A drinks bottler moves full pallets, two side by side, from a conveyor to a block store where they stand two high. The work repeats all day, so the bottler wants a driverless reach truck that follows the magnetic tape already in its floor. A standing driver must be able to take over for odd jobs. People walk in the same aisles, so ISO 3691-4 applies. The hall is dry and indoors.

The pallets are 1,100 mm deep. Each has two fork openings, 420 mm apart between centres. Pallets must also be picked up from and set down on the floor.

The maker builds industrial trucks. It cuts, bends, machines, welds, paints and assembles in its own works, and buys from foundries, forges, gear cutters, moulders, profile mills, and hydraulic and electrical suppliers.

| Need | Target or limit |
|---|---|
| Output | 60 trucks a year |
| Load | two pallets of 750 kg, centre 500 mm from the fork face |
| Pallet widths | 900 and 1,100 mm, set down 100 mm apart |
| Top face of forks | down to 60 mm, up to at least 2,700 mm |
| Fork correction | at least 2° down, 4° up, 50 mm to each side |
| Travel speed | 1 m/s driverless, at least 2.2 m/s driven |
| Lifting speed, laden | at least 0.25 m/s |
| Braking, laden, from 1 m/s | within 0.5 m |
| Floor | 5 % ramps; 20 mm steps without loss of traction |
| Length and height in transit | at most 2,900 and 2,700 mm |
| Width | within that of two 900 mm pallets, 1,900 mm |
| Headroom for the driver | at least 1,800 mm |
| Mass without load | at most 3,200 kg |

**Design reasoning**

**A carriage wider than its legs**

The pallets fix the carriage. Set down 100 mm apart, 900 mm pallets have their centres at ±500 mm and 1,100 mm pallets at ±600 mm. Fixed fork pairs at ±550 mm would leave 200 mm between the narrow pallets and nothing between the wide ones. So each pair slides by itself, from ±420 mm outward by 180 mm, and the whole carriage shifts ±60 mm.

The support legs could stand outside the carriage. The backrest is 1,680 mm wide and shifts, so it needs a gap of 1,800 mm. With two legs of 193 mm the truck would be 2,186 mm wide, and the limit is 1,900. I put the legs inside, 1,100 mm overall, and the carriage must then pass their tips before it comes down. Its rear lugs lie 612 mm behind the load axle and the tip guards end 180 mm ahead of it, which makes 792 mm. Tilting 3° down swings the lugs back another 23 mm. A reach of 825 mm leaves 10 mm to the guards and nearly 6 mm to their screw heads; 700 mm would leave the carriage over the legs. Lowering is blocked until the reach is complete.

A pantograph on a fixed mast could also reach. But every 100 kg on the carriage costs 2 kN at the rams, and its folded depth would push the load forward in transit. I move the whole mast on four rollers inside the legs. At home, the load's centre is only 46 mm ahead of the load axle.

The 48 V battery stands crosswise behind the mast and takes 254 mm of length. Lengthwise, its 958 mm would bring the truck from 2,569 to about 3,270 mm.

**Lifting, tilting and spreading**

One mast stage with chains at 2:1 gives 2,960 mm of fork travel from 1,480 mm of ram. The laden carriage weighs about 20.5 kN, so the rams carry 41 kN plus the inner mast, about 42.8 kN. Two 40 mm rods at 190 bar give 2 × 1,257 mm² × 19 MPa × 0.95 = 45 kN. At 155 mm/s they take 23 l/min, which a 12 cm³ pump on a 9 kW motor delivers. Two BL544 leaf chains of 66.7 kN hold 6.5 times the laden carriage's weight.

At full lift the mast rollers are 365 mm apart. The payload alone, 916 mm ahead of the rams, puts 14.7 kN × 916 mm / 365 mm / 2 = 18 kN on each, and the carriage brings that to about 22 kN. The 120 × 50 × 15 mm outer channel then sees 22 kN × 365 mm / 84,600 mm³ = 95 MPa. The inner rails are I sections milled in one piece.

For tilt, the payload acts 656 mm ahead of the pivot. With the carriage that makes about 10.7 kN m. A 63 mm cylinder 275 mm below the pivot gives 15 kN m.

The fork carriers slide on two 70 mm chromed bars, 290 mm apart. One pallet loads each bar with 7.36 kN × 608 / 290 = 15.4 kN. Spread and shifted fully, the outer lug takes about 12 kN from the pallet at 452 mm from the cheek's bush, which is 160 MPa in the tempered bar. At a friction of 0.1 each pair needs 3 to 4 kN to slide; its 32/20 cylinder pulls 8.8 kN. The 40/20 shift cylinder pulls 17 kN for both pairs. It hangs on a ball at each end, so a flexing frame doesn't bend its rod.

**Keeping the drive wheel on the floor**

A drive wheel and a caster fixed to the frame would lose traction at a 20 mm step. I put both on one axle beam that rocks ±2° about a pivot 225 mm from the drive wheel and 420 mm from the caster. Between the axle's stops the drive wheel keeps about 420/645, two thirds, of the tail's load: about 12.5 kN with the mast home. Over 645 mm, 2° allows 22 mm.

A 4 kW motor drives through spur gears 29:76 and bevels 6:41, 17.9:1. At 2,630 rpm that is 2.6 m/s. A laden truck of 4,400 kg on a 5 % ramp needs about 3.0 kN with rolling resistance; the 700 N m peak gives 4.1 kN at the tyre. The 75 N m brake gives 75 × 17.9 / 0.1715 = 7.8 kN.

Turning on the spot takes about 12.5 kN × 0.8 × 114 mm / 4 = 285 N m, and the steering gives 320. Both motors stay still while the gearbox turns under them in a crossed roller ring, so no cable crosses that joint.

**Making sixty a year**

At this volume, most of the truck is laser-cut S355 plate, welded, with S235 for bent sheet. Welding moves holes, so pivot seats are bored in line afterwards, and shim packs of 0 to 10 mm take up the rest at the pivots. The gear case joins a drum, a neck and an oil pan; that justifies a pattern, and it is sand-cast in ductile iron. Pivot pins and the drive axle are turned from 42CrMo4. The dash, motor bay and roof covers are vacuum-formed ABS, which needs only simple moulds. I buy forks, tyres, bearings, bevel gears, motors, pump, valves, battery, controllers, sensors and every cylinder but the lift rams.

Hoses and bus cable cross the reach and the lift in two energy chains, radius 90 and 75 mm, each lying in a steel channel. Leg and roof wires run inside the legs and a guard post. A stop button or a scanner drops contactor, brake and valve supply at once. The steering holds its angle until the truck stands.

Assembly starts with the welded frame, then load wheels, rocking axle and drive unit, pump bay, battery, deck and guard. The complete mast rolls into the legs, the carriage follows, and panels close the truck. For service, the battery rolls forward on to the legs once the mast is out and its bar is off. The drive wheel leaves through a rear hatch with the tail jacked up 90 mm.

**Against the brief**

- Output: not shown yet. Nothing needs tooling beyond a casting pattern, forming moulds and a spline broach, but the inner rails alone take almost 60 × 2 × 5 = 600 hours of milling a year; all hours must be added up and set against the works' capacity.
- Load: lift still open, 45 kN against 42.8, only 5 % in hand on estimated weights; carriage and inner mast must be weighed, and lightened if they use that up. Stability to be tested: laden and reached out, an estimated 450 kg stays on the tail, or 400 kg if the load's centre lies at 550 mm, the middle of an evenly loaded pallet. The two load tyres then carry about 1,975 kg each, or up to 2,100 on one with the carriage shifted, rated 2,200; these loads must be measured too, and stronger tyres fitted if one carries more.
- Pallet widths: met, at 80 and 180 mm of spread, the latter at the very end of the stroke. Each pair's forks stand 420 mm apart, as the openings do, and at 1,070 mm stay within the pallet's depth.
- Fork height: met, 45 to 3,005 mm against 60 and 2,700.
- Correction: met, 3° down, 5° up, ±60 mm against 2°, 4° and ±50 mm.
- Travel speed: met, 1 and 2.6 m/s against 1 and 2.2.
- Lifting speed: met, 0.31 m/s against 0.25.
- Braking: to be tested. With the mast home the brake's 7.8 kN stops the truck in 0.28 m, but only if the tyre grips: that is 62 % of the drive wheel's standing load.
- Floor: ramps met for short stretches, 4.1 kN peak against 3.0. Steps missed where a square edge crosses the path: the drive wheel keeps its load over 22 mm, but the laden load wheels need about 23.9 kN × 0.65 = 15.5 kN to climb 20 mm, so such edges need a small ramp; before release the bottler must agree to lay one at each.
- Length and height: met, 2,569 and 2,413 mm against 2,900 and 2,700.
- Width: met, 1,764 mm over the side sensors; a fork carrier, fully spread and shifted, reaches 940 mm from the centre, against 950.
- Headroom: met, over 1,900 mm against 1,800.
- Tape and driver: to be tested. Magnetic sensors between the leg tips and at the tail read the tape, and their height must be matched to the bottler's; a driver has steering wheel, levers and foot switch.
- Mass: to be weighed. I estimate 2,700 kg; a tally of pieces comes nearer 2,900.
- ISO 3691-4: missed ahead, the rest to be tested. Low scanners cover rear and flanks, but forward detection at the leg tips rests on two ultrasonic sensors, and there is no bumper. Before release, safety laser scanners on the outer sides of the leg tips, no further forward than the guards, must watch the load's full width without using up the carriage's 10 mm of clearance, and a way must be found to protect people while the lowered carriage blocks their view. Still to be worked out for the scanners are brackets that hold them under 200 mm, as the leg's skin ends 268 mm up beside the load wheel, their cables through the legs, and sixteen pins at the safety controller, whose plugs have one free.

Weak spots remain, and some are still open. Laden and reached out, the drive wheel has only about 300 kg on it, so the truck must stand still before it reaches. Before release, the safety controller must be given signals for load and mast position, and enforce this: laden, no travel unless the mast is home, and no reach unless the truck stands. Still to be worked out are a load sensor and a mast sensor that are safe enough for this, and their pins at the controller. The model still lacks these signals and this interlock, the laser scanners at the leg tips, and the protection for people while the carriage blocks their view. The outer fork tips drop an estimated 5 mm more than the inner ones. The mast rises as soon as the forks do. At a steady 100 A, 80 % of the 280 Ah battery lasts 2.2 hours; real consumption must be measured. Work all day needs exchange batteries, four in all for eight hours at that current; the design can't be released until the bottler accepts buying and changing them. Each inner rail takes almost five hours to mill, which a rolled I profile would save. The driver's stand is 425 mm wide at the hips. Taking the drive unit out in one lift means removing guard, deck, pump shelf, inverters and contactor first.

design.py (build123d, millimetres) builds the pieces and their assembly, and ends with product, the parts list, where each made piece names the folder of its shop programs. Its other words: bodies: what moves as one, the first standing still; joins: how the copies of a body hold; joints: a tree, each at 0 in the pose drawn; stops: copies that meet at the end of a range; loops: pins that close a linkage; couples: gears, screws, belts and cables; rolls: how it runs on the floor; cables: drawn only; order: each copy with the way it comes from, and how far; show: about six seconds of the product at work; along: threaded on before the wire is fixed; carries: the load of its use; yearly: how many are made in a year; spec: the ratings, loads, sizes and flows of such a product; drives: what moves each axis; tools: tool points with their payload; unit: two parts of one bought reducer or screw; harnesses: wires and cables with their ends, holds and runs, cut to length; tolerances: datums, sizes and fits that matter, by piece. Part 1 of 7:

FILE: design.py
"""Driverless stand-on reach truck with a four-fork carriage for two pallets.

Origin on the floor under the middle of the load axle; the forks point to -y, the truck's left is +x.
Plates are sketched in the truck's own heights and lengths; round pieces and bought units stand on their own axis.
"""
import math
from collections import namedtuple

from build123d import *


LEFT, BACK, UP = Vector(1, 0, 0), Vector(0, 1, 0), Vector(0, 0, 1)
RIGHT, FORE, DOWN = -LEFT, -BACK, -UP
SIDES = (1, -1)
CUT = Mode.SUBTRACT
STANDING = (Align.CENTER, Align.CENTER, Align.MIN)

# Threads and fits
PITCH = {3: 0.5, 4: 0.7, 5: 0.8, 6: 1, 8: 1.25, 10: 1.5, 12: 1.75, 16: 2, 24: 1.5}
PASS = {3: 3.4, 4: 4.5, 5: 5.5, 6: 6.6, 8: 9, 10: 11, 12: 13.5, 16: 17.5}
TIGHT = 0.02  # bearing seats on shafts, m5
TYRE_GRIP, BUSH_GRIP, SEAL_GRIP = 0.3, 0.08, 0.25  # interference on the diameter
LEAD = 1  # lead-in chamfer
EDGE_BREAK = 0.4  # cut edges that a hand meets are broken so far before painting, and drawn square
SEAL_LEAD, SEAL_ANGLE = 3, 30  # the lead-in that a seal or a lined bush slides over
SEAL_RISE = SEAL_LEAD * math.tan(math.radians(SEAL_ANGLE))
SOCKET_HOLE, TUBE_WALL = 24, 5
PIVOT_SHIM, END_PLAY = 5, 0.2  # a pack of 0 to 10 mm at each thrust face takes up the scatter of the weldments
SUNK = 2.24  # ISO 10642: a head is so many diameters across
SINK, SUNK_HEAD = 18.5, 8 * SUNK

# Chassis
HALF, CLEAR, SILL = 550, 75, 330
TIP, BODY_FRONT, BULKHEAD, BAY, REAR, CORNER = -174, 1015, 1282, 1298, 1835, 100
LEG_IN, LEG_TOP, LEG_SKIN, LEG_WEB = 357, 315, 10, 20
LEG_ROOF = LEG_TOP - LEG_SKIN
INSIDE = HALF - LEG_SKIN
RAIL_W, RAIL_H, RAIL_WALL = 120, 50, 15  # one rolled channel for legs and outer mast
WEB_IN = LEG_IN + RAIL_H
WEB_OUT = WEB_IN + LEG_WEB
TRACK_Z = 190
FENDER_IN, FENDER_END, FENDER_T = 435, 230, 25
GUARD_T, GUARD_TOP, GUARD_COLUMNS, GUARD_ROWS = 6, 358, (410, 460, 510), (135, 175, 215, 255, 295)
GUARD_WEB_SCREWS, GUARD_FENDER_SCREWS = (103, 287), (-32, 32)
ARM_W, ARM_H, ARM_TIP, ARM_END_T = 100, 60, -90, 6
ARM_Z = CLEAR + ARM_H / 2
PANEL_T, CHEEK_T = 3, 20
LINING = HALF - PANEL_T
DECK, DECK_TOP, DECK_FRONT = 1285, 1300, 1140
HOOD_T, HOOD_LOW, HOOD_KNEE, HOOD_BROW, HOOD_END = 2, 1100, 1150, 1130, 1285
PLUG_HATCH = (395, 170, 130)  # middle, width and height
PARTITION, PARTITION_T = -62, 12
BAY_IN = PARTITION + PARTITION_T
BEAM, BEAM_T = 1800, 25
POST_X, POST_W, POST_T = 420, 60, 25
SIDE_POST_Y, SIDE_POST_W, STAND_OUT, STEP_OUT = 1717, 50, -490, CORNER - HALF  # the driver's stand is open at the rear corner
STEP, FLOOR_T, KNEE = 276, 6, 1440
BEARER_T, BEARER_LOW, BEARER_END = 25, 290, 1709
WAY_D, LEG_WAY, SKIRT_WAY, CABLE_WINDOW = 30, (480, 278), (1412, 240), (-21, 1195, 60, 94)  # cable holes
STOP_W, STOP_T, STOP_WAIST, STOP_EDGE, STOP_BOLTS = 86, 20, 14, 12, 31  # end stops of reach and lift
HOUSING_OUT, HOUSING_Y0, HOUSING_Y1, HOUSING_LOW, HOUSING_TOP, HOUSING_T = 775, 1385, 1660, 180, 480, 3
HOUSING_Y = (HOUSING_Y0 + HOUSING_Y1) / 2
LOW_SCANNER_Z = 185  # rear and flank scanners, the latter inside the housings, see the 200 mm test piece of ISO 3691-4
VISOR_IN, VISOR_OUT, VISOR_TOP, VISOR_W, VISOR_T = 595, 850, 558, 210, 4

# Wheels
LOAD_D, LOAD_W, LOAD_RIM = 250, 105, 180
LOAD_SEATS, LOAD_END = (23, 88), 108  # along the stub axle
WHEELBASE, DRIVE_X, DRIVE_D, DRIVE_W, DRIVE_RIM = 1500, 250, 343, 114, 260
CASTER_X, CASTER_Y, CASTER_D, CASTER_TRAIL, CASTER_TOP = -395, 1655, 150, 35, 190
CASTER_ARM_T, CASTER_BOLTS = 20, (105, 80)

# Rear axle: drive unit and caster rock together, so that the drive wheel always has two thirds of the tail's load
ROCK_X, ROCK_Z, ROCK = 25, 255, 2
ROCKER_Y, ROCKER_T, ROCKER_LOW, ROCKER_END, ROCKER_TOE, ROCKER_ARCH = 1717, 25, 165, 465, 230, 290
ROCKER_BACK, AXLE_EYE_Y, AXLE_EYE_T, ROCK_HOLE, ROCK_PCD = ROCKER_Y + ROCKER_T, BAY + 6, 20, 50, 68
BUMP_ARM, BUMP_W, BUMP_H, BUMP_GAP = 400, 50, 25, 15
SIDE_BEARER_X, SIDE_BEARER_Y = 2 * DRIVE_X - ROCK_X, 1390
PLATE_BOLTS = [(ROCK_X, y) for y in (1375, 1415, 1590)] + [(SIDE_BEARER_X, y) for y in (1415, 1500, 1590)]  # all ahead of the pump shelf
ROCKER_TOOLING, BEAM_TOOLING = [(-200, 208), (60, 400), (300, 380)], [(-300, 170), (300, 300)]  # screwed down here for boring
BULKHEAD_TOOLING = [(130, 250), (-40, 360), (-380, 1060), (380, 620)]
# Steered square, the wheel's bolts face this hatch; with the tail jacked up 90 mm the wheel comes out through it
WHEEL_WAY, HATCH_T, HATCH_SCREWS = (85, 435, 270), 8, [(x, z) for x in (110, 420) for z in (286, 312)]
HOOP_W, HOOP_D, HOOP_T = 150, 110, 6

# Drive and steering unit, about the steering axis
AXLE_Z = DRIVE_D / 2
SPUR_M, SPUR_PINION, SPUR_WHEEL, BEVEL_PINION, BEVEL_WHEEL = 2, 29, 76, 6, 41
STEER_M, STEER_PINION, STEER_WHEEL, BACKLASH = 3, 18, 96, 0.15
LAYSHAFT = SPUR_M * (SPUR_PINION + SPUR_WHEEL) / 2
STEER_X = -STEER_M * (STEER_PINION + STEER_WHEEL) / 2
NOSE, NOSE_D, DRUM_BACK, DRUM_FACE, DRUM_D, DRUM_BORE, DRUM_PCD = 20, 112, 72, 146, 212, 176, 194
SEAL_X, AXLE_SEAT, CROWN_X, CROWN_END, FLANGE_X, WHEEL_PCD = 22, 40, 100, 140, -4, 90
PAN_LOW, PAN_FLOOR, PAN_TOP, PAN_R, PAN_NOSE_R, LID_TOP, LAY_SEAT = 348, 358, 396, 81, 36, 432, 268
CASE_PLAN = [(-60, -52, 25), (40, -102, 25), (176, -102, 20), (196, 0, 150), (176, 102, 20), (40, 102, 25), (-60, 52, 25), (-63, 0, 150)]
CASE_BOLTS = [(x, s * y) for x, y in ((-44, 36), (42, 84), (162, 86)) for s in SIDES]
CASE_DOWELS, CASE_TOOLING, CASE_SINK = [(12, s * 68) for s in SIDES], [(x, s * y) for x, y in ((-16, 58), (120, 92)) for s in SIDES], (18, 16)
DOWEL_D, DOWEL_SLIP, DOWEL_POSITION = 8, 8.02, 0.025  # the dowels are pressed into the gear case; the upper case is a slip fit on them
SPUR_Z, SPUR_W, STEER_W, GEAR_HUB, GEAR_BORE = 370, 24, 25, 46, 25.02
KEY_W, KEYWAY = 8, 15.8  # DIN 6885 on a 25 mm shaft
RING_Z, RING_H, RING_PCD_IN, RING_PCD_OUT, GEAR_PCD, GEAR_PILOT = 460, 28, 139, 217, 98, 74
RING_D, RING_PILOT = 240, 3
SPLINE_M, SPLINE_TEETH, LAY_TEETH, SPLINE_NECK, HOB_ROOM, SEAL_TRACK = 1.25, 33, 24, 37.5, 12, 55
MOTOR_SHAFT, SLEEVE_D, SLEEVE_Z, INPUT_SEAL_D, SEAL_W = 32, 65, 448, 80, 8
OIL_LEVEL, LEVEL_FACE, LEVEL_SPOT, DRAIN_R, BREATHER_X = 376, -60, 20, 75, 168
PLATE_Z, PLATE_T, PLATE_TOOLING = RING_Z + RING_H - RING_PILOT, 25, [(100, -115), (160, 100), (-130, 110)]
PLATE_TOP = PLATE_Z + PLATE_T
MOTOR_D, MOTOR_L, MOTOR_SPIGOT, MOTOR_PCD, MOTOR_FLANGE, SHIELD_H = 190, 277, 180, 232, 14, 70
BRAKE_D, BRAKE_PCD, BRAKE_H, BRAKE_GRIP = 188, 170, 73, 56
STEER_SPIGOT, STEER_BOLTS, STEER_L = 70, 84, 295

# Pump, tank and battery
PUMP_X, PUMP_Y, PUMP_SHELF, PUMP_MOUNTS, MOUNT_H, PUMP_D, PUMP_L = 390, 1700, 700, (144, 128), 20, 170, 300
BAY_SHELF_Y, BAY_SHELF_Z, BAY_SHELF_T, BAY_SHELF_SCREWS = 1618, 538, 16, (1668, 1698)
BAY_FLOOR = BAY_SHELF_Z + BAY_SHELF_T
PUMP_FEET = [(PUMP_X + s * 126, PUMP_Y + y) for s in SIDES for y in (-55, 20)]
TANK_X, TANK_Y, TANK_W, TANK_D, TANK_H, TANK_PLATE = 105, 1715, 260, 125, 475, 10
TANK_TOP = BAY_FLOOR + TANK_H + 2 * TANK_PLATE
TANK_FEET, FILTER_X, FILLER_X = [(x, -80) for x in (-90, 90)], -65, 60
PUMP_PORT, OUTLET_L, TAIL_L, BANJO_H, TANK_DRAIN = (56, -85), 12, 50, 32, (60, 45)
OUTLET = Vector(-85, TANK_D / 2, BAY_FLOOR + 55)  # low in the rear wall: the strainer comes out through the rear cover's opening
STRAINER_WAY, INLET_WAY = LEFT.rotate(Axis.Y, -50), BACK.rotate(Axis.Z, 60).rotate(Axis.Y, 35)  # the suction hose arches between these two unions
PUMP_ELBOW = Vector(0, PUMP_PORT[0] + 14, PUMP_PORT[1])
BATTERY_W, BATTERY_D, BATTERY_H, BATTERY_Y = 958, 254, 715, 1151
BATTERY_BAR_Z, BATTERY_BAR_T = 700, 12
BATTERY_EAR, BATTERY_PLAY, BATTERY_PAD, BATTERY_WHEEL, BATTERY_AXLES = 40, 4, 20, 62, 95

# Mast
MAST_Y, MAST_HALF, MAST_LOW, OUTER_TOP, NEST = 670, 335, 60, 2080, 17
INNER_HALF, TRACK_W = MAST_HALF - RAIL_H - 2, 34
OUTER_MID, INNER_MID, INNER_BACK = MAST_Y + RAIL_W / 2, MAST_Y + NEST + RAIL_W / 2, MAST_Y + NEST + RAIL_W
FORK_Z, FORK_LOW, LIFT_STROKE, REACH_STROKE = 720, 45, 1480, 825
RAISED = (FORK_Z - FORK_LOW) / 2
ROLLER_D, ROLLER_W, ROLLER_BORE, ROLLER_RING, STUB_NECK, STUB_SPIGOT = 89.6, 30, 40, 25, 4, 50
WEB_GAP, PAD_D, PAD_POCKET, PAD_SHIM, PAD_PLAY = 37, 30, 8, 2, 0.3  # a stub's root to the web that its thrust pad runs on
REACH_PLATE_T, REACH_ROLLERS, CROSS_Y, CROSS_T, CROSS_TOP = 20, (715, 1230), 922, 25, 290
CROSS_BACK = CROSS_Y + CROSS_T
TRACK_R = RAIL_W / 2 - RAIL_WALL
STOP_Y = REACH_ROLLERS[0] - REACH_STROKE - TRACK_R - 2 - STOP_WAIST
FOOT_Z, FOOT_T = 105, 20
REACH_X, REACH_Z, REACH_ROD_Y, REACH_BASE_Y = -125, FOOT_Z + FOOT_T / 2, 790, 1770
PIN_D, SHORT_GRIP, LONG_GRIP, LUG_T, LUG_X = 25, 52, 116, 16, 50
PIN_HEAD, PIN_HEAD_T, KEEPER = 32, 5, (-17, 22)
RAM_X, RAM_Y, RAM_Z, RAM_D, RAM_BORE, ROD_D, ROD_L = 265, 870, FOOT_Z + FOOT_T, 60, 50, 40, 1662
RAM_BASE, RAM_FLOOR, RAM_PORT, PISTON_L, GLAND_SPIGOT, GLAND_H, GLAND_D, GLAND_PCD = 56, 64, 38, 90, 15, 35, 84, 72
PISTON_FLAT, OIL_WAY, BLEED_Z, BLEED_THREAD, BLEED_SEAT, BLEED_WAY = 22, 14.5, 6, 9, 12, 3
PORT_D, PORT_PITCH, PORT_DEEP, PORT_SPOT, PORT_FACE, PORT_SEAL = 16, 1.5, 14, 25, 26, 1.5  # ISO 9974-1 port M16 x 1.5
PISTON_CUP, PISTON_GRIP = 12, 25
ROD_SEAT = PISTON_L - PISTON_CUP
RAM_TOP = RAM_FLOOR + PISTON_L + LIFT_STROKE + GLAND_SPIGOT
HEAD_Z, HEAD_T = RAM_Z + RAM_FLOOR + ROD_SEAT + ROD_L + RAISED, 30
HEAD_TOP, GUSSET_X = HEAD_Z + HEAD_T, (247, 300)
INNER_LOW, INNER_TOP = MAST_LOW + RAISED, HEAD_TOP
FOOT_ROLLER, FOOT_CUT, TOP_ROLLER = INNER_LOW + 35, 90, 1940
TOP_PIN_HOLE, TOP_PIN_GAP, TOP_PIN_FLANGE, TOP_PIN_PCD = 90, 60, 130, 112  # the roller passes this hole on its pin
TOP_PIN_SCREWS = [tuple(Vector(TOP_PIN_PCD / 2, 0).rotate(Axis.Z, s * angle))[:2] for angle in (80, 150) for s in SIDES]
FLANGE_END = TOP_ROLLER - 50
TIE_Y, TIE_T, TOP_TIE_H, MID_TIE_Z, MID_TIE_H, SHELF_Z, SHELF_T = 955, 12, 50, 1540, 100, 1600, 20
CHAIN_X, CHAIN_D, SHEAVE_Y, SHEAVE_Z, SHEAVE_D, HANGER_T = 165, 15, 810, HEAD_Z - 80, 110, 20
CHAIN_R = (SHEAVE_D + CHAIN_D) / 2
SHEAVE_TREAD = 24  # ISO 4347 LH1044 (BL544, 66.7 kN): 1.05 pin lengths between the flanges
HANGER_X = CHAIN_X + ROLLER_W / 2 + STUB_NECK
ANCHOR_STUD, ANCHOR_SET = 70, 25  # the stud's length, and its head's height as set on a new chain
LOW_TIE_Z, SCREEN_HALF, SCREEN_TOP, SCREEN_T = 1200, 330, 2200, 6
TIE_LEVELS = (LOW_TIE_Z + TOP_TIE_H / 2, MID_TIE_Z + MID_TIE_H / 2, OUTER_TOP - TOP_TIE_H / 2)
SCREEN_SCREWS = [(s * 290, z) for z in TIE_LEVELS for s in SIDES]
# Hoses and bus cable cross reach and lift side by side in two energy chains, each of which lies in a steel channel
Drag = namedtuple("Drag", "width radius channel links")
REACH_DRAG, LIFT_DRAG = Drag(64, 90, 80, 36), Drag(48, 75, 60, 57)
DRAG_H, DRAG_PITCH, DRAG_END, DRAG_FLOOR, DRAG_SIDE, CHANNEL_H, CHANNEL_T = 28, 33.3, 30, 3, 5, 30, 4
LOOP_X, FEED_X, TRAY_TOP, TRAY_Y, TRAY_END, HOSE_ARM_END = -205, -310, MAST_LOW + CHANNEL_T, 1135, 1620, 1090
HOSE_ARM_TOP, TRAY_SIDE = TRAY_TOP + 2 * REACH_DRAG.radius, LOOP_X - REACH_DRAG.channel / 2
RISER_X, RISER_W, GUIDE_TOP, GUIDE_LOW, CHAIN_PAD_Z, CHAIN_PAD_T, HUB_TIE_X = -100, 30, 1845, 325, 1165, 8, 230
RISER_Y = TIE_Y - RISER_W
REACH_AHEAD, LIFT_AHEAD = HOSE_ARM_END - DRAG_END - TRAY_Y, GUIDE_TOP - DRAG_END / 2 - CHAIN_PAD_Z
LEDGE_OUT, LEDGE_Y0, LEDGE_Y1, LEDGE_Z, LEDGE_H, LEDGE_T, LEDGE_BOLTS = 455, 715, 1110, 1730, 62, 5, (730, 760)

# Lift bracket and tilt frame
BRACKET_T, BRACKET_ROLLERS, BRACKET_Y, BRACKET_LOW, BRACKET_TOP = 20, (770, 1085), 715, 850, 1245
BRACKET_OUT = INNER_HALF - RAIL_WALL - WEB_GAP
BRACKET_IN, BRACKET_BACK, BRACKET_FOOT = BRACKET_OUT - BRACKET_T, BRACKET_Y + BRACKET_T, BRACKET_ROLLERS[0] - 38
ANCHOR_Z = 860
BRACKET_FRONT, BRACKET_RIB_D, BRACKET_RIB_PITCH = 700, 38, 140
BRACKET_TOOLING, TILT_TOOLING = [(670, 1250), (765, 1190), (748, 980)], [(618, 850), (618, 1160), (590, 1320)]  # screwed down here for boring
PIVOT_Y, PIVOT_Z, PIVOT_D, PIVOT_HOLE, PIVOT_BUSH = 610, 1250, 40, 40.05, 44
TILT_IN, TILT_T, TILT_BACK, TILT_Z, TILT_ROD_Y, TILT_BASE_Y, TILT_DOWN, TILT_UP = 300, 25, 640, 975, 667, 867, 3, 5
TILT_HEEL, TILT_TIE_T, TILT_TIE_H, TILT_TIE_Z = 14, 20, 60, 1335
TILT_STROKE, TILT_RETRACT, TILT_PISTON_Y, TILT_PISTON_L = 40, 15, -62, 30  # the cylinder's own ends stop the tilt, just past its range
TILT_LOW, TILT_TOP, PIVOT_LUG_X = 830, 1170, BRACKET_OUT + PIVOT_SHIM + END_PLAY + TILT_T / 2

# Four-fork carriage
FORK_FACE, FORK_L, FORK_W, FORK_T, FORK_TIP, FORKS = 454, 1070, 100, 40, 20, (210, 630)
CARRIER_Y, CARRIER_T, CARRIER_IN, CARRIER_OUT = FORK_FACE + FORK_T, 16, 25, 700
CARRIER_LOW = FORK_Z - FORK_T + 76  # ISO 2328 class 2A
CARRIER_TOP = CARRIER_LOW + 407  # ISO 2328 class 2A
HOOK_H, HOOK_CLAW, GROOVE_W, GROOVE_DEEP, GROOVE_BEND, GROOVE_TOP, EYE_L, EYE_H, EYE_DEEP = 32, 15, 6, 8, 30, 120, 40, 14, 20
BAR_Y, BARS, BAR_D, BUSH_D, SLIDE_R, SLIDE_T, SLIDES = 562, (815, 1105), 70, 75, 50, 25, (45, 525)
HOOK_WAY = CARRIER_Y + CARRIER_T + 26  # the forks' hooks pass in front of this
LOCK_WAY = CARRIER_TOP + HOOK_H + 14  # and the heads of their lock screws under this
BAR_GROUND = BAR_D - 0.1  # f8 once it is chromed
FRAME_HALF, END_T, SHIFT, SPREAD = 725, 20, 60, 180
JACK_Y, SPREAD_Z, SHIFT_Z, SPREAD_LUG, JACK_BLOCK = BAR_Y, 930, 1360, 250, 28
Jack = namedtuple("Jack", "bore barrel bolts flange")
SPREADER = Jack(32, 42, 33, 45)
BALL_D, BALL_W, BALL_EYE, BALL_EYE_W, SHIFT_LUG, SHIFT_LUG_T = 35.5, 20, 56, 16, 36, 15  # ISO 12240-1 GE25 in both eyes of the shift cylinder
SHIFT_BASE_X, SHIFT_ROD_X, SHIFT_PORT = SHIFT_LUG - FRAME_HALF, -TILT_IN - TILT_T - SHIFT_LUG, (36, 100)
REST_Y, REST_T, REST_HALF, REST_WAIST, REST_LOW, REST_STEP, REST_TOP = FORK_FACE - 2, 10, 840, 785, 1155, 1315, 1870
WINDOW_PITCH, TALL_WINDOW, LONG_SLOT, SMALL_WINDOW = 150, (104, 1480, 1830), (1304, 1330, 1392), (104, 1203, 1270)
REST_BOLTS, RIB_X, RIB_BOLTS, RIB_D = (1222, 1370), 225, (1295, 1420), 30

# Overhead guard and console
ROOF, ROOF_T, ROOF_FRONT, ROOF_REAR, RIM_H, RIM_T = 2290, 6, 1160, 1810, 50, 10
CEILING = ROOF - ROOF_T
RIM_GAP = 1  # room at each end of the roof bar for the scatter of the rolled rim
PILLAR_X, PILLAR_Y, PILLAR_W, PILLAR_D, PILLAR_LEAN, SHOE_T = 515, 1420, 50, 120, 3, 12
PILLAR_Z = DECK_TOP + SHOE_T
PILLAR_L = (CEILING - PILLAR_Z) / math.cos(math.radians(PILLAR_LEAN))
PILLAR_WAY = (-PILLAR_W / 2, 0, PILLAR_L - 80)
SHOE_BOLTS = [(x, y) for x in (465, 522) for y in (1330, 1508)]
STAY_X, STAY_Y, STAY_D, STAY_BOLTS = -514, 1640, 50, 52
PERCH_X, PERCH_Y, PERCH_Z, PERCH_T = 490, 1745, 2390, 5
GROMMET_X, GROMMET_D = PERCH_X + 25, 18
CABINET_X, CABINET_Y, CABINET_W, CABINET_D, CABINET_H, CABINET_T = -345, 1292, 190, 143, 520, 3
Cover = namedtuple("Cover", "x y z w d h corner posts")
DASH = Cover(90, 1364, DECK_TOP, 630, 146, 63, 40, [(-100, 0), (250, 0)])
BONNET = Cover(243, 1683, DECK_TOP, 604, 296, 63, 96, [(-200, 0), (200, -40)])
RADOME = Cover(275, 1480, ROOF, 530, 470, 63, 60, [(-170, -60), (170, 90)])
COVER_POST, COVER_WALL, COVER_GAP, COVER_WASHER = 60, 3, 0.5, 1.6
WHEEL_AT, LEVERS, STOP_BUTTON, REAR_STOP = (230, 1640), (-75, -25, 25, 75), (503, 1245), (420, 1750)
HEAT_T, POST_HIGH, PLUS_Z, MINUS_Z, FUSE_X, FUSE_Z, MINUS_X, INVERTERS = 10, 90, 1085, 1045, 45, (1145, 1210), 108, (225, 425)
BUS_Y = BAY + HEAT_T + POST_HIGH
BOARD_X, BOARD_Z, BOARD_W, BOARD_H, BOARD_T, BOARD_HOLES, BOARD_POST = -230, 890, 130, 90, 1.6, (116, 76), 12
BRIDGE_H, TAP_FUSE_L, TAP_FUSE_H = 12, 32, 18
INLET_X, INLET_Z, INLET_L, INLET_W, INLET_H, INLET_HOLES = 131, 1195, 78, 54, 28, 28.6  # SB175 housing


# ---------------------------------------------------------------- sketch and feature helpers

def at(origin, z=UP, x=None):
    """A place with its z along z; on a wall its y points up."""
    z = Vector(z)
    return Location(Plane(origin, x_dir=x or (LEFT if abs(z.Z) > 0.9 else UP.cross(z)), z_dir=z))


def point(place, *local):
    return (place * Pos(*local)).position


def heading(place, local=UP):
    return point(place, *local) - place.position


def circle_of(count, pcd, start=0):
    return [(pcd / 2 * math.cos(a), pcd / 2 * math.sin(a)) for a in (math.radians(start + 360 * k / count) for k in range(count))]


def corners_of(w, h):
    return [(s * w / 2, t * h / 2) for s in SIDES for t in SIDES]


def both_sides(*half):
    """An outline from its +x half."""
    return [*half, *((-c[0], *c[1:]) for c in reversed(half))]


def shape(*corners):
    """A face through corners; a third number rounds that corner."""
    with BuildSketch() as face:
        Polygon(*[c[:2] for c in corners], align=None)
        for x, y, radius in (c for c in corners if len(c) == 3 and c[2]):
            fillet(face.vertices().sort_by_distance((x, y, 0))[0], radius)
    return face.sketch


def folded(t, r, *line):
    """Section of a sheet t thick, bent on the inner radius r; the metal lies left of the line."""
    pts = [Vector(*p) for p in line]
    ways = [(b - a).normalized() for a, b in zip(pts, pts[1:])]
    near, far = [], []
    for p, a, b in zip(pts, ways[:1] + ways, ways + ways[-1:]):
        q = p + UP.cross(a + b) * (t / (1 + a.dot(b)))
        turn = a.cross(b).Z
        outer, inner = (0, 0) if abs(turn) < 1e-9 else (r + t, r) if turn > 0 else (r, r + t)
        near.append((p.X, p.Y, outer))
        far.append((q.X, q.Y, inner))
    return shape(*near, *reversed(far))


def rect(x0, x1, y0, y1, r=0, mode=Mode.ADD):
    add(shape((x0, y0, r), (x1, y0, r), (x1, y1, r), (x0, y1, r)), mode=mode)


def holes(d, points):
    with Locations(*[tuple(p) for p in points]):
        Circle(d / 2, mode=CUT)


def block(x0, x1, y0, y1, z0, z1, mode=Mode.ADD):
    with Locations(((x0 + x1) / 2, (y0 + y1) / 2, (z0 + z1) / 2)):
        Box(abs(x1 - x0), abs(y1 - y0), abs(z1 - z0), mode=mode)


def boss(d, length, points, along=UP, mode=Mode.ADD):
    with Locations(*[at(Vector(p), along) for p in points]):
        Cylinder(d / 2, length, align=STANDING, mode=mode)


def bore(d, length, points, along=UP):
    boss(d, length, points, along, CUT)


def drilled(d, depth, points, along):
    """Blind holes that end in the drill's point."""
    bore(d, depth, points, along)
    with Locations(*[at(Vector(p) + along * depth, along) for p in points]):
        Cone(d / 2, 0, 0.3 * d, align=STANDING, mode=CUT)


def tapped(d, depth, points, along):
    """Blind threads, drilled three pitches deeper."""
    drilled(round(d - PITCH[d], 1), depth + 3 * PITCH[d], points, along)
    bore(d, depth, points, along)


def turned(*profile, on=Plane.XZ, mode=Mode.ADD):
    """Revolves an outline of (diameter, length) corners; a third number chamfers that corner."""
    pts = [Vector(c[0] / 2, c[1]) for c in profile]
    outline = []
    for k, (p, c) in enumerate(zip(pts, profile)):
        outline += [p + (q - p).normalized() * c[2] for q in (pts[k - 1], pts[(k + 1) % len(pts)])] if len(c) == 3 else [p]
    revolve(on * shape(*[(p.X, p.Y) for p in outline]), Axis(on.origin, on.y_dir), mode=mode)


def ring(outer, inner, length, edge=0.0):
    """A plain ring standing on z = 0."""
    with BuildPart() as part:
        Cylinder(outer / 2, length, align=STANDING)
        Cylinder(inner / 2, length, align=STANDING, mode=CUT)
        if edge:
            chamfer(part.edges().filter_by(GeomType.CIRCLE), edge)
    return part.part


def led_in_bar(d, low, high):
    """A round bar with a long lead-in at both ends."""
    tip = d - 2 * SEAL_RISE
    turned((0, low), (tip, low), (d, low + SEAL_LEAD), (d, high - SEAL_LEAD), (tip, high), (0, high))


def gear_face(module, teeth, addendum=1, backlash=BACKLASH):
    """Involute teeth of 20 degrees, one of them on +x."""
    pitch, pressure = module * teeth / 2, math.radians(20)
    base, tip, root = pitch * math.cos(pressure), pitch + addendum * module, pitch - 1.25 * module
    start = max(base, root)

    def flank(r, k, side):
        roll = math.acos(base / max(r, base))
        half = (math.pi * module / 2 - backlash) / (2 * pitch) + math.tan(pressure) - pressure - math.tan(roll) + roll
        return Vector(r, 0).rotate(Axis.Z, 360 * k / teeth + side * math.degrees(half))

    edges = []
    for k in range(teeth):
        for side in SIDES:
            edges.append(Edge.make_three_point_arc(*(flank(r, k, side) for r in (start, (start + tip) / 2, tip))))
            if start > root:
                edges.append(Edge.make_line(flank(root, k, side), flank(start, k, side)))
        edges += [Edge.make_line(flank(tip, k, -1), flank(tip, k, 1)), Edge.make_line(flank(root, k, 1), flank(root, k + 1, -1))]
    return Face(Wire(edges))


ALONG_X = Plane((0, 0, AXLE_Z), x_dir=BACK, z_dir=DOWN)  # revolves about the drive axle

# ---------------------------------------------------------------- bought units in boxes, and where they sit

Unit = namedtuple("Unit", "w h d sockets screw corner", defaults=[5, None])
EAR, EAR_T, SOCKET_H = 15, 4, 8
BEHIND = {"plug": ((0, 0, 0), DOWN)}
UNITS = {  # width, height, depth, and each socket's place and way out
    "Inverter": Unit(140, 212, 80, {"in": ((45, -106, 30), FORE), "encoder": ((0, -106, 55), FORE), "out": ((-45, -106, 30), FORE)}),
    "Steering controller": Unit(110, 100, 50, {"in": ((40, -50, 25), FORE), "safety": ((0, -50, 35), FORE), "out": ((-40, -50, 25), FORE), "supply": ((-30, 25, 50), UP),
                                               "motor": ((15, 25, 50), UP)}),
    "Contactor": Unit(60, 100, 90, {"coil": ((30, -25, 75), LEFT)}),
    "Fuse box": Unit(100, 60, 50, {"in": ((0, 0, 50), UP), "steering": ((-32, 0, 50), UP), "converter": ((50, 15, 30), LEFT),
                                   "key": ((-50, 15, 30), RIGHT), "precharge": ((-50, -15, 30), RIGHT)}),
    "DC converter": Unit(130, 110, 50, {"in": ((-65, 35, 30), RIGHT), "out": ((40, -55, 25), FORE)}),
    "Branch fuses": Unit(100, 60, 40, {"in": ((50, 10, 22), LEFT), "out": ((25, 0, 40), UP)}),
    "Valve block": Unit(200, 100, 90, {"coils": ((0, 50, 78), BACK), "P": ((-100, 0, 40), RIGHT), "T": ((-100, 35, 72), RIGHT),
                                       **{n: ((x, -50, 60), FORE) for n, x in (("A", -85), ("B", -50), ("feed", 20), ("lift", 50), ("return", 80))}}, 8),
    "Guidance computer": Unit(220, 70, 120, {"main": ((-110, 0, 40), RIGHT), "upper": ((-110, 0, 95), RIGHT)}),
    "Safety controller": Unit(160, 70, 120, {"main": ((-80, -15, 35), RIGHT), "field": ((-80, 15, 55), RIGHT), "upper": ((-80, -15, 95), RIGHT), "flanks": ((-80, 15, 106), RIGHT)}),
    "Laser scanner": Unit(80, 80, 35, BEHIND),
    "Side sensor": Unit(110, 140, 85, {"plug": ((0, -45, 0), DOWN)}),
    "Rear scanner": Unit(80, 50, 95, BEHIND),
    "Flank scanner": Unit(80, 50, 95, {"plug": ((0, 12, 95), UP)}),
    "Tip sensor": Unit(40, 40, 48, {"plug": ((20, 0, 26), LEFT)}),
    "Guide sensor": Unit(110, 90, 30, {"plug": ((0, 20, 0), DOWN)}),
    "Wire encoder": Unit(70, 70, 58, BEHIND),
    "Optical link": Unit(110, 115, 65, BEHIND, corner=40),
    "Mode panel": Unit(320, 100, 55, {"plug": ((-160, -8, 25), RIGHT), "key": ((-160, 14, 25), RIGHT)}),
    "Lamp housing": Unit(80, 50, 45, {"plug": ((0, 25, 25), BACK)}),
    "Display": Unit(330, 90, 135, {"plug": ((-60, -45, 40), FORE)}),
    "Radio": Unit(140, 100, 40, BEHIND),
    "Roof sensor": Unit(46, 45, 70, {"plug": ((0, -22.5, 25), FORE)}),
    "Lever unit": Unit(200, 60, 40, {"plug": ((-60, 0, 0), DOWN)}),
    "Steering sensor": Unit(70, 70, 55, BEHIND),
    "Pedal": Unit(110, 140, 35, {"plug": ((0, -70, 24), FORE)}),
    "Mast hub": Unit(110, 90, 160, {n: ((55, y, z), LEFT) for n, y, z in (("in", 22, 85), ("out", -22, 85), ("encoder", 22, 125), ("camera", -22, 140))}),
    "Mast camera": Unit(44, 44, 12, {"plug": ((0, 16, 250), BACK)}),
    "Lowering valve": Unit(70, 90, 45, {"in": ((35, 25, 30), LEFT), "right": ((35, -30, 21), LEFT), "left": ((0, 45, 21), BACK)}),
    "Tilt valve": Unit(130, 76, 62, {**{n: ((65, y, z), LEFT) for n, y, z in (("feed", -24, 50), ("return", 0, 50), ("in", 24, 50), ("P", -24, 22), ("T", 0, 22), ("out", 24, 22))},
                                     "A": ((-65, -15, 22), RIGHT), "B": ((-65, -15, 50), RIGHT), "stroke": ((-65, 18, 50), RIGHT)}),
    "Selector valve": Unit(200, 66, 70, {"P": ((-30, 0, 70), UP), "T": ((-80, 0, 70), UP), "in": ((-55, 0, 70), UP),
                                         **{f"{n}{k}": ((-s * 100, y, z), RIGHT * s) for k, s in enumerate(SIDES, 1) for n, y, z in (("A", 20, 42), ("B", 20, 60), ("S", 20, 24), ("sensors", -20, 45))},
                                         "A3": ((100, 1, 42), LEFT), "B3": ((100, 1, 60), LEFT), "S3": ((100, 1, 24), LEFT)}),
    "Sensor splitter": Unit(90, 60, 28, {"tip1": ((45, -18, 17), LEFT), "tip-1": ((-45, -18, 17), RIGHT), "top1": ((25, 30, 17), BACK), "top-1": ((-25, 30, 17), BACK),
                                         "pallet": ((0, -30, 17), FORE)}),
    "Pallet switch": Unit(50, 34, 30, {"plug": ((25, 0, 19), LEFT)}),
}
PILLARS = [Pos(s * PILLAR_X, PILLAR_Y, PILLAR_Z) * Rot(PILLAR_LEAN, 0, 0) for s in SIDES]
PAIR = sum(FORKS) / 2
TIP_SENSOR_Y, PALLET_X, PALLET_Z = TIP + 24, 522, FORK_Z + 12  # the pallet switch faces a pallet's top deck
SEATS = {  # copy: its body and its place
    **{f"Inverter-{k}": ("chassis", at((x, BAY + HEAT_T, 1000), BACK)) for k, x in enumerate(INVERTERS, 1)},
    "Steering controller-1": ("chassis", at((40, BAY, 940), BACK)),
    "Contactor-1": ("chassis", at((FUSE_X, BAY, (PLUS_Z + FUSE_Z[0]) / 2), BACK)),
    "Fuse box-1": ("chassis", at((260, BAY, 1200), BACK)),
    "DC converter-1": ("chassis", at((-240, BAY, 1160), BACK)),
    "Branch fuses-1": ("chassis", at((-145, BAY, 985), BACK)),
    "Valve block-1": ("chassis", at((-230, BAY, 570), BACK)),
    "Guidance computer-1": ("chassis", at((CABINET_X + 42, CABINET_Y + CABINET_T, 1650), BACK, UP)),
    "Safety controller-1": ("chassis", at((CABINET_X - 42, CABINET_Y + CABINET_T, 1620), BACK, UP)),
    **{f"Laser scanner-{k}": ("chassis", at((s * 715, HOUSING_Y, HOUSING_TOP), UP, BACK)) for k, s in enumerate(SIDES, 1)},
    **{f"Side sensor-{k}": ("chassis", at((s * HOUSING_OUT, HOUSING_Y, 405), LEFT * s)) for k, s in enumerate(SIDES, 1)},
    "Rear scanner-1": ("chassis", at((200, REAR + HATCH_T, LOW_SCANNER_Z), BACK)),
    **{f"Flank scanner-{k}": ("chassis", at((s * HALF, HOUSING_Y, LOW_SCANNER_Z), LEFT * s)) for k, s in enumerate(SIDES, 1)},
    **{f"Tip sensor-{k}": ("chassis", at((s * WEB_OUT, TIP_SENSOR_Y, GUARD_ROWS[1]), LEFT * s, UP)) for k, s in enumerate(SIDES, 1)},
    "Guide sensor-1": ("chassis", at((0, ARM_TIP - ARM_END_T, ARM_Z - 20), FORE)),
    "Guide sensor-2": ("chassis", at((0, REAR, ARM_Z - 20), BACK)),
    "Wire encoder-1": ("chassis", at((-20, BULKHEAD, 176), FORE)),
    "Wire encoder-2": ("outer mast", at((0, TIE_Y, MID_TIE_Z + MID_TIE_H / 2), FORE)),
    "Optical link-1": ("chassis", at((HALF, 1590, 1070), LEFT)),
    "Mode panel-1": ("chassis", PILLARS[0] * at((-PILLAR_W / 2, 0, 250), RIGHT, UP)),
    "Lamp housing-1": ("chassis", PILLARS[0] * at((0, -PILLAR_D / 2, 830), FORE, UP)),
    "Display-1": ("chassis", at((290, 1275, CEILING), DOWN)),
    "Radio-1": ("chassis", at((RADOME.x, 1520, ROOF))),
    **{f"Roof sensor-{k}": ("chassis", at((s * PERCH_X, PERCH_Y, PERCH_Z), LEFT * s)) for k, s in enumerate(SIDES, 1)},
    "Lever unit-1": ("chassis", at((170, DASH.y, DECK_TOP))),
    "Steering sensor-1": ("chassis", at((*WHEEL_AT, DECK_TOP))),
    "Pedal-1": ("chassis", at((-160, 1570, STEP + FLOOR_T))),
    "Mast hub-1": ("outer mast", at((397, 895, LEDGE_Z + LEDGE_T), UP, BACK)),
    "Mast camera-1": ("outer mast", at((400, 790, LEDGE_Z + LEDGE_T))),
    "Lowering valve-1": ("outer mast", at((100, CROSS_BACK, 215), BACK)),
    "Tilt valve-1": ("lift bracket", at((103, BRACKET_BACK, 960), BACK, UP)),
    "Selector valve-1": ("shift frame", at((0, REST_Y, 1436), BACK)),
    **{f"Sensor splitter-{k}": (body, at((s * PAIR, CARRIER_Y, 850), FORE)) for k, s, body in ((1, 1, "left forks"), (2, -1, "right forks"))},
    **{f"Pallet switch-{k}": (body, at((s * PALLET_X, CARRIER_Y, PALLET_Z), FORE, RIGHT * s)) for k, s, body in ((1, 1, "left forks"), (2, -1, "right forks"))},
}


def kind_of(copy):
    return copy.rpartition("-")[0]


def ears(unit):
    return [(s * (unit.w / 2 + EAR), y) for s in SIDES for y in ((-0.35 * unit.h, 0.35 * unit.h) if unit.w * unit.h >= 20000 and unit.d >= 80 else (0,))]


def feet(*copies):
    """Where the screws of these units enter what carries them."""
    return [point(SEATS[c][1], x, y, 0) for c in copies for x, y in ears(UNITS[kind_of(c)])]


def seat_holes(t, *copies, on=Location()):
    """Holes for the screws of units, plain in thin sheet, and for sockets in their backs, in a plate t thick that is placed at on."""
    for copy in copies:
        unit, place = UNITS[kind_of(copy)], on.inverse() * SEATS[copy][1]
        spots, inward = [point(place, x, y, 0) for x, y in ears(unit)], heading(place, DOWN)
        if t >= 3 * unit.screw + 1:
            tapped(unit.screw, 9, spots, inward)
        else:
            bore(unit.screw if t >= unit.screw else PASS[unit.screw], t, spots, inward)
        for spot, out in unit.sockets.values():
            if out == DOWN:
                bore(SOCKET_HOLE, t, [point(place, *spot)], inward)


# ---------------------------------------------------------------- chassis weldment

WEB_X, FENDER_X, CHEEK_X = WEB_IN + LEG_WEB / 2, (FENDER_IN + HALF) / 2, LINING - CHEEK_T / 2
PANEL_SCREWS = [(y, z) for y in (1060, 1240) for z in (380, 760, 1140)]
POST_SCREWS = (400, 810, 1220)
POST_Y = REAR - PANEL_T - POST_T / 2
DECK_BOLTS = {"bulkhead": [(x, (BULKHEAD + BAY) / 2) for x in (-150, 100, 350)], "cheek": [(s * CHEEK_X, 1180) for s in SIDES],
              "post": [(POST_X, POST_Y), (SIDE_POST_W / 2 - LINING, SIDE_POST_Y)]}
FLOOR_SCREWS = [(x, KNEE + BEARER_T / 2) for x in (-480, -300, -90)] + [(x, BEAM + BEAM_T / 2) for x in (-350, -100)]
HOUSING_SCREWS = [(y, z) for y in (HOUSING_Y0 - 18, HOUSING_Y1 + 18) for z in (205, 305)]
BULKHEAD_WAYS = [(s * LEG_WAY[0], LEG_WAY[1]) for s in SIDES] + [(0, ARM_Z)]
ROCK_SCREWS = [(ROCK_X + x, ROCK_Z + z) for x, z in circle_of(4, ROCK_PCD, 45)]
HEAT_SCREWS = [(x, z) for x in (145, 505) for z in (880, 1130)]
INSULATORS = [(FUSE_X, FUSE_Z[1]), (MINUS_X, MINUS_Z)]
BOARD_AT = at((BOARD_X, BAY + BOARD_POST, BOARD_Z), BACK)
BOARD_POSTS = [point(BOARD_AT, x, y, -BOARD_POST) for x, y in corners_of(*BOARD_HOLES)]


def channel():
    """The rolled rail section: its back on x = 0, its flanges toward -x."""
    w, t = RAIL_W / 2, RAIL_WALL
    return shape((0, -w), (0, w), (-RAIL_H, w), (-RAIL_H, w - t), (-t, w - t), (-t, t - w), (-RAIL_H, t - w), (-RAIL_H, -w))


def make_bulkhead():
    with BuildPart() as part:
        with BuildSketch(Plane.XZ.offset(-BAY)):
            add(shape(*both_sides((INSIDE, CLEAR), (INSIDE, SILL), (LINING, SILL), (LINING, DECK))))
            add(shape((TRAY_SIDE, 0), (REACH_X + 42, 0), (REACH_X + 42, 300, 15), (FEED_X - 25, 300, 15), (FEED_X - 25, 250, 15), (TRAY_SIDE, 250, 15)), mode=CUT)  # reach cylinder and hoses
            with Locations(CABLE_WINDOW[:2]):
                RectangleRounded(*CABLE_WINDOW[2:], 15, mode=CUT)  # battery cables
            for s in SIDES:
                rect(s * 465, s * 522, 1170, DECK + 30, 15, CUT)  # stop buttons' wires
            holes(WAY_D, BULKHEAD_WAYS)
            holes(8, INSULATORS + HEAT_SCREWS + ROCK_SCREWS)
            holes(ROCK_HOLE, [(ROCK_X, ROCK_Z)])  # bored in line with the rear beam's in the welded frame
            holes(PASS[6], BULKHEAD_TOOLING)
            holes(6, [(INLET_X, INLET_Z + s * INLET_HOLES / 2) for s in SIDES])
        extrude(amount=BAY - BULKHEAD)
        seat_holes(BAY - BULKHEAD, "Steering controller-1", "Contactor-1", "Fuse box-1", "DC converter-1", "Branch fuses-1", "Valve block-1", "Wire encoder-1")
        tapped(4, 9, BOARD_POSTS, FORE)
        tapped(8, 20, [(*p, DECK) for p in DECK_BOLTS["bulkhead"]], DOWN)
    return part.part


def make_leg_web():
    with BuildPart() as part:
        with BuildSketch(Plane.YZ):
            rect(TIP, BULKHEAD, CLEAR, LEG_ROOF)
            holes(60.2, [(0, LOAD_D / 2)])
            holes(5, [(p.Y, p.Z) for p in feet("Tip sensor-1")])
        extrude(amount=LEG_WEB / 2, both=True)
        tapped(8, 14, [(0, TIP, z) for z in GUARD_WEB_SCREWS], BACK)
    return part.part


def make_leg_rail():
    with BuildPart() as part:
        extrude(channel(), BULKHEAD - TIP)
        bore(10, RAIL_WALL, [(0, s * STOP_BOLTS, STOP_Y + STOP_EDGE - TIP) for s in SIDES], RIGHT)
    return part.part


def make_leg_side():
    arch = LOAD_D / 2 + 18
    with BuildPart() as part:
        with BuildSketch(Plane.YZ):
            add(shape((TIP, LEG_ROOF), (TIP, LOAD_D / 2 + arch), (arch, LOAD_D / 2 + arch, arch - 10), (arch, CLEAR), (BAY, CLEAR), (BAY, LEG_ROOF)))
        extrude(amount=LEG_SKIN / 2, both=True)
    return part.part


def make_leg_top():
    with BuildPart() as part:
        with BuildSketch():
            rect(LEG_IN, HALF, TIP, BODY_FRONT)
        extrude(amount=LEG_SKIN / 2, both=True)
    return part.part


def make_fender():
    w = (HALF - FENDER_IN) / 2
    with BuildPart() as part:
        with BuildSketch():
            add(shape(*both_sides((w, TIP), (w, FENDER_END, 25))))
        extrude(amount=FENDER_T)
        tapped(8, 14, [(x, TIP, FENDER_T / 2) for x in GUARD_FENDER_SCREWS], BACK)
    return part.part


GUARD_SCREWS = [(WEB_X, z) for z in GUARD_WEB_SCREWS] + [(FENDER_X + x, LEG_TOP + FENDER_T / 2) for x in GUARD_FENDER_SCREWS]


def make_tip_guard():
    with BuildPart() as part:
        with BuildSketch(Plane.XZ):
            add(shape((365, 85, 8), (450, 85, 8), (478, 52, 8), (HALF, 52, 8), (HALF, GUARD_TOP, 12), (FENDER_IN + 5, GUARD_TOP, 8), (FENDER_IN - 8, 318, 8), (365, 298, 8)))
            holes(21, [(x, z) for x, rows in zip(GUARD_COLUMNS[1:], (GUARD_ROWS[:4], GUARD_ROWS)) for z in rows])
            holes(16, [(GUARD_COLUMNS[0], z) for z in GUARD_ROWS[1:4]])
            holes(PASS[8], GUARD_SCREWS)
        extrude(amount=GUARD_T / 2, both=True)
    return part.part


def make_battery_floor():  # flush with the leg tops, on to which the battery rolls
    with BuildPart() as part:
        with BuildSketch(Plane.XY.offset(LEG_ROOF)):
            rect(-HALF, HALF, BODY_FRONT, BULKHEAD)
            holes(30, [(s * 250, BATTERY_Y) for s in SIDES])  # drains
        extrude(amount=LEG_SKIN)
    return part.part


def make_body_cheek():
    nose = BODY_FRONT + HOOD_T
    with BuildPart() as part:
        with BuildSketch(Plane.YZ):
            add(shape((nose, LEG_TOP), (BULKHEAD, LEG_TOP), (BULKHEAD, DECK), (HOOD_BROW - 5, DECK), (nose, HOOD_KNEE - 6)))
        extrude(amount=CHEEK_T / 2, both=True)
        bore(6, CHEEK_T, [(-CHEEK_T / 2, y, z) for y, z in PANEL_SCREWS], LEFT)
        tapped(6, 12, [(0, nose, HOOD_LOW + 22)], BACK)
        tapped(10, 20, [(0, nose, BATTERY_BAR_Z)], BACK)
        tapped(8, 20, [(0, DECK_BOLTS["cheek"][0][1], DECK)], DOWN)
    return part.part


def make_battery_bar():
    with BuildPart() as part:
        with BuildSketch(Plane.XZ):
            RectangleRounded(2 * LINING, 60, 5)
            holes(PASS[10], [(s * CHEEK_X, 0) for s in SIDES])
        extrude(amount=BATTERY_BAR_T)
    return part.part


def make_skirt():
    with BuildPart() as part:
        with BuildSketch(Plane.XY.offset(CLEAR)):
            add(folded(LEG_SKIN, CORNER - LEG_SKIN, (HALF, BAY), (HALF, REAR), (-HALF, REAR), (-HALF, BAY)))
        extrude(amount=SILL - CLEAR)
        block(STEP_OUT + 5, PARTITION, BEAM, REAR, STEP, SILL, CUT)  # the driver's step
        for s in SIDES:
            bore(8, LEG_SKIN, [(s * HALF, y, z) for y, z in HOUSING_SCREWS], RIGHT * s)
            bore(WAY_D, LEG_SKIN, [(s * HALF, *SKIRT_WAY)], RIGHT * s)
        block(*WHEEL_WAY[:2], BEAM, REAR, CLEAR, WHEEL_WAY[2], CUT)
        bore(8, LEG_SKIN, [(x, REAR, z) for x, z in HATCH_SCREWS], FORE)
        seat_holes(LEG_SKIN, "Guide sensor-2", "Flank scanner-1", "Flank scanner-2")
        bore(ROCK_HOLE + 1, LEG_SKIN, [(ROCK_X, REAR, ROCK_Z)], FORE)
        bore(PASS[8], LEG_SKIN, [(x, REAR, z) for x, z in ROCK_SCREWS], FORE)
    return part.part


def make_rear_beam():
    w, (way, _, lintel) = HALF - CORNER, WHEEL_WAY
    with BuildPart() as part:
        with BuildSketch(Plane.XZ.offset(-BEAM - BEAM_T)):
            add(shape((-w, CLEAR), (way, CLEAR), (way, lintel, 40), (w, lintel), (w, SILL), (PARTITION, SILL), (PARTITION, STEP), (-w, STEP)))
            holes(WAY_D, [(0, ARM_Z)])
            holes(ROCK_HOLE, [(ROCK_X, ROCK_Z)])
            holes(8, ROCK_SCREWS)
            holes(PASS[6], BEAM_TOOLING)
        extrude(amount=BEAM_T)
        tapped(8, 14, [(*p, STEP) for p in FLOOR_SCREWS[3:]], DOWN)
    return part.part

def make_wheel_hatch():
    with BuildPart() as part:
        with BuildSketch(Plane.XZ.offset(-REAR - HATCH_T)):
            rect(WHEEL_WAY[0] - 5, HALF - CORNER, CLEAR, SILL - 4, 8)
            holes(PASS[8], HATCH_SCREWS)
        extrude(amount=HATCH_T)
        seat_holes(HATCH_T, "Rear scanner-1")
    return part.part


def make_scanner_guard():  # a hoop over the rear scanner, above its beam
    w, h = HOOP_W / 2, UNITS["Rear scanner"].h / 2
    with BuildPart() as part:
        with BuildSketch():
            add(folded(HOOP_T, 8, (-w, -h - 3), (-w, h + 6), (w, h + 6), (w, -h - 3)))
        extrude(amount=HOOP_D)
    return part.part


def make_partition():
    end = REAR - PANEL_T
    with BuildPart() as part:
        with BuildSketch(Plane.YZ.offset(PARTITION)):
            add(shape((BAY, CLEAR), (BEARER_END, CLEAR), (BEARER_END, STEP - 8, 8), (ROCKER_BACK + 8, STEP - 8, 8), (ROCKER_BACK + 8, CLEAR), (BEAM, CLEAR),
                      (BEAM, SILL), (end, SILL), (end, DECK), (KNEE - 8, DECK), (KNEE - 8, 1030, 20), (BAY, 1030)))
            rect(BAY - 40, KNEE - 25, 525, 810, 20, CUT)  # hoses and the harness
        extrude(amount=PARTITION_T)
        tapped(6, 12, [(PARTITION + PARTITION_T / 2, end, z) for z in POST_SCREWS], FORE)
    return part.part


def make_rear_post():
    with BuildPart() as part:
        block(-POST_W / 2, POST_W / 2, -POST_T / 2, POST_T / 2, SILL, DECK)
        tapped(6, 12, [(s * 14, POST_T / 2, z) for s in SIDES for z in POST_SCREWS], FORE)
        tapped(8, 20, [(0, 0, DECK)], DOWN)
    return part.part


def make_side_post():  # laps the skirt
    inner = SIDE_POST_W - LINING
    with BuildPart() as part:
        with BuildSketch(Plane.XZ.offset(-SIDE_POST_Y)):
            add(shape((-INSIDE, STEP - 30), (inner, STEP - 30, 20), (inner, DECK), (-LINING, DECK), (-LINING, SILL), (-INSIDE, SILL)))
        extrude(amount=POST_T / 2, both=True)
        tapped(6, 12, [(-LINING, SIDE_POST_Y, z) for z in POST_SCREWS], LEFT)
        tapped(8, 20, [(*DECK_BOLTS["post"][1], DECK)], DOWN)
    return part.part


def make_shelf_bearer():
    with BuildPart() as part:
        with BuildSketch(Plane.YZ):
            rect(BAY_SHELF_Y, BEARER_END, STEP - 30, BAY_SHELF_Z)
            holes(25, HOUSING_SCREWS[-1:])
        extrude(amount=BEARER_T / 2, both=True)
        tapped(8, 20, [(0, y, BAY_SHELF_Z) for y in BAY_SHELF_SCREWS], DOWN)
    return part.part


def make_floor_bearer():
    with BuildPart() as part:
        with BuildSketch(Plane.XZ.offset(-KNEE - BEARER_T)):
            add(shape((-INSIDE, STEP), (-INSIDE, CLEAR + 60), (TRAY_SIDE - 40, CLEAR + 60, 15), (TRAY_SIDE - 25, TRAY_TOP), (TRAY_SIDE, TRAY_TOP), (TRAY_SIDE, STEP)))
        extrude(amount=BEARER_T)
        tapped(8, 14, [(*p, STEP) for p in FLOOR_SCREWS[:2]], DOWN)
    return part.part


def make_floor_lug():
    with BuildPart() as part:
        block(PARTITION - 50, PARTITION, KNEE, KNEE + BEARER_T, STEP - 30, STEP)
        tapped(8, 14, [(*FLOOR_SCREWS[2], STEP)], DOWN)
    return part.part


def drag_channel(drag, length):
    """The channel that guides an energy chain: its back on y = 0, open toward +y."""
    w = drag.channel / 2
    with BuildPart() as part:
        with BuildSketch():
            rect(-w, w, 0, CHANNEL_H)
            rect(CHANNEL_T - w, w - CHANNEL_T, CHANNEL_T, CHANNEL_H, mode=CUT)
        extrude(amount=length)
        bore(5, CHANNEL_T, [(x, 0, DRAG_END / 2) for x, _ in drag_screws(drag)], BACK)
    return part.part


def make_hose_tray():
    return drag_channel(REACH_DRAG, TRAY_END - TRAY_Y)


def drag_screws(drag):
    return [(s * (drag.width / 2 - 11), 0) for s in SIDES]


def drag_end(drag):
    """An energy chain's end link, open at the top; its hoses run along y."""
    w, long = drag.width / 2, DRAG_END / 2
    with BuildPart() as part:
        block(-w, w, -long, long, 0, DRAG_H)
        fillet(part.edges().filter_by(Axis.X).group_by(Axis.Z)[-1], 10)
        block(DRAG_SIDE - w, w - DRAG_SIDE, -long, long, DRAG_FLOOR, DRAG_H, CUT)
        with Locations(*[(*p, DRAG_FLOOR) for p in drag_screws(drag)]):
            CounterSinkHole(PASS[5] / 2, SUNK * 5 / 2, DRAG_FLOOR, 90)
    return part.part


def drag_length(drag):
    """From the middle of one end link to the middle of the other."""
    return drag.links * DRAG_PITCH + DRAG_END


def drag_bend(drag, ahead):
    """How far from the fixed end the bend begins, with the moving end so far ahead of the fixed one."""
    return (drag_length(drag) - math.pi * drag.radius + ahead) / 2


def energy_chain(drag, ahead):
    """Its fixed end link lies at the origin, and it runs along y to its bend."""
    r, bend, mid = drag.radius, drag_bend(drag, ahead), DRAG_H / 2
    with BuildPart() as part:  # all links are drawn as one piece
        with BuildLine(Plane.YZ) as way:
            Line((DRAG_END / 2, mid), (bend, mid))
            ThreePointArc((bend, mid), (bend + r, mid + r), (bend, mid + 2 * r))
            Line((bend, mid + 2 * r), (ahead + DRAG_END / 2, mid + 2 * r))
        path = way.wire()
        with BuildSketch(Plane.XZ.offset(-DRAG_END / 2)), Locations((0, mid)):
            Rectangle(drag.width, DRAG_H)
            Rectangle(drag.width - 2 * DRAG_SIDE, DRAG_H - 2 * DRAG_FLOOR, mode=CUT)
        sweep(path=path)
        with Locations(*[Plane(path @ (n / drag.links), LEFT, path % (n / drag.links)) for n in range(1, drag.links)]):
            Box(drag.width - 2 * DRAG_SIDE, 2 * DRAG_H, DRAG_PITCH / 2, mode=CUT)  # open between the crossbars
            Cylinder(4, drag.width, rotation=(0, 90, 0), mode=CUT)  # the links' pivots
    return part.part


def make_reach_energy_chain():
    return energy_chain(REACH_DRAG, REACH_AHEAD)


def make_lift_energy_chain():
    return energy_chain(LIFT_DRAG, LIFT_AHEAD)


def make_reach_chain_end():
    return drag_end(REACH_DRAG)


def make_lift_chain_end():
    return drag_end(LIFT_DRAG)


def make_sensor_arm():
    with BuildPart() as part:
        with BuildSketch():
            RectangleRounded(ARM_W, ARM_H, 2 * TUBE_WALL)
            RectangleRounded(ARM_W - 2 * TUBE_WALL, ARM_H - 2 * TUBE_WALL, TUBE_WALL, mode=CUT)
        extrude(amount=BULKHEAD - ARM_TIP)
    return part.part
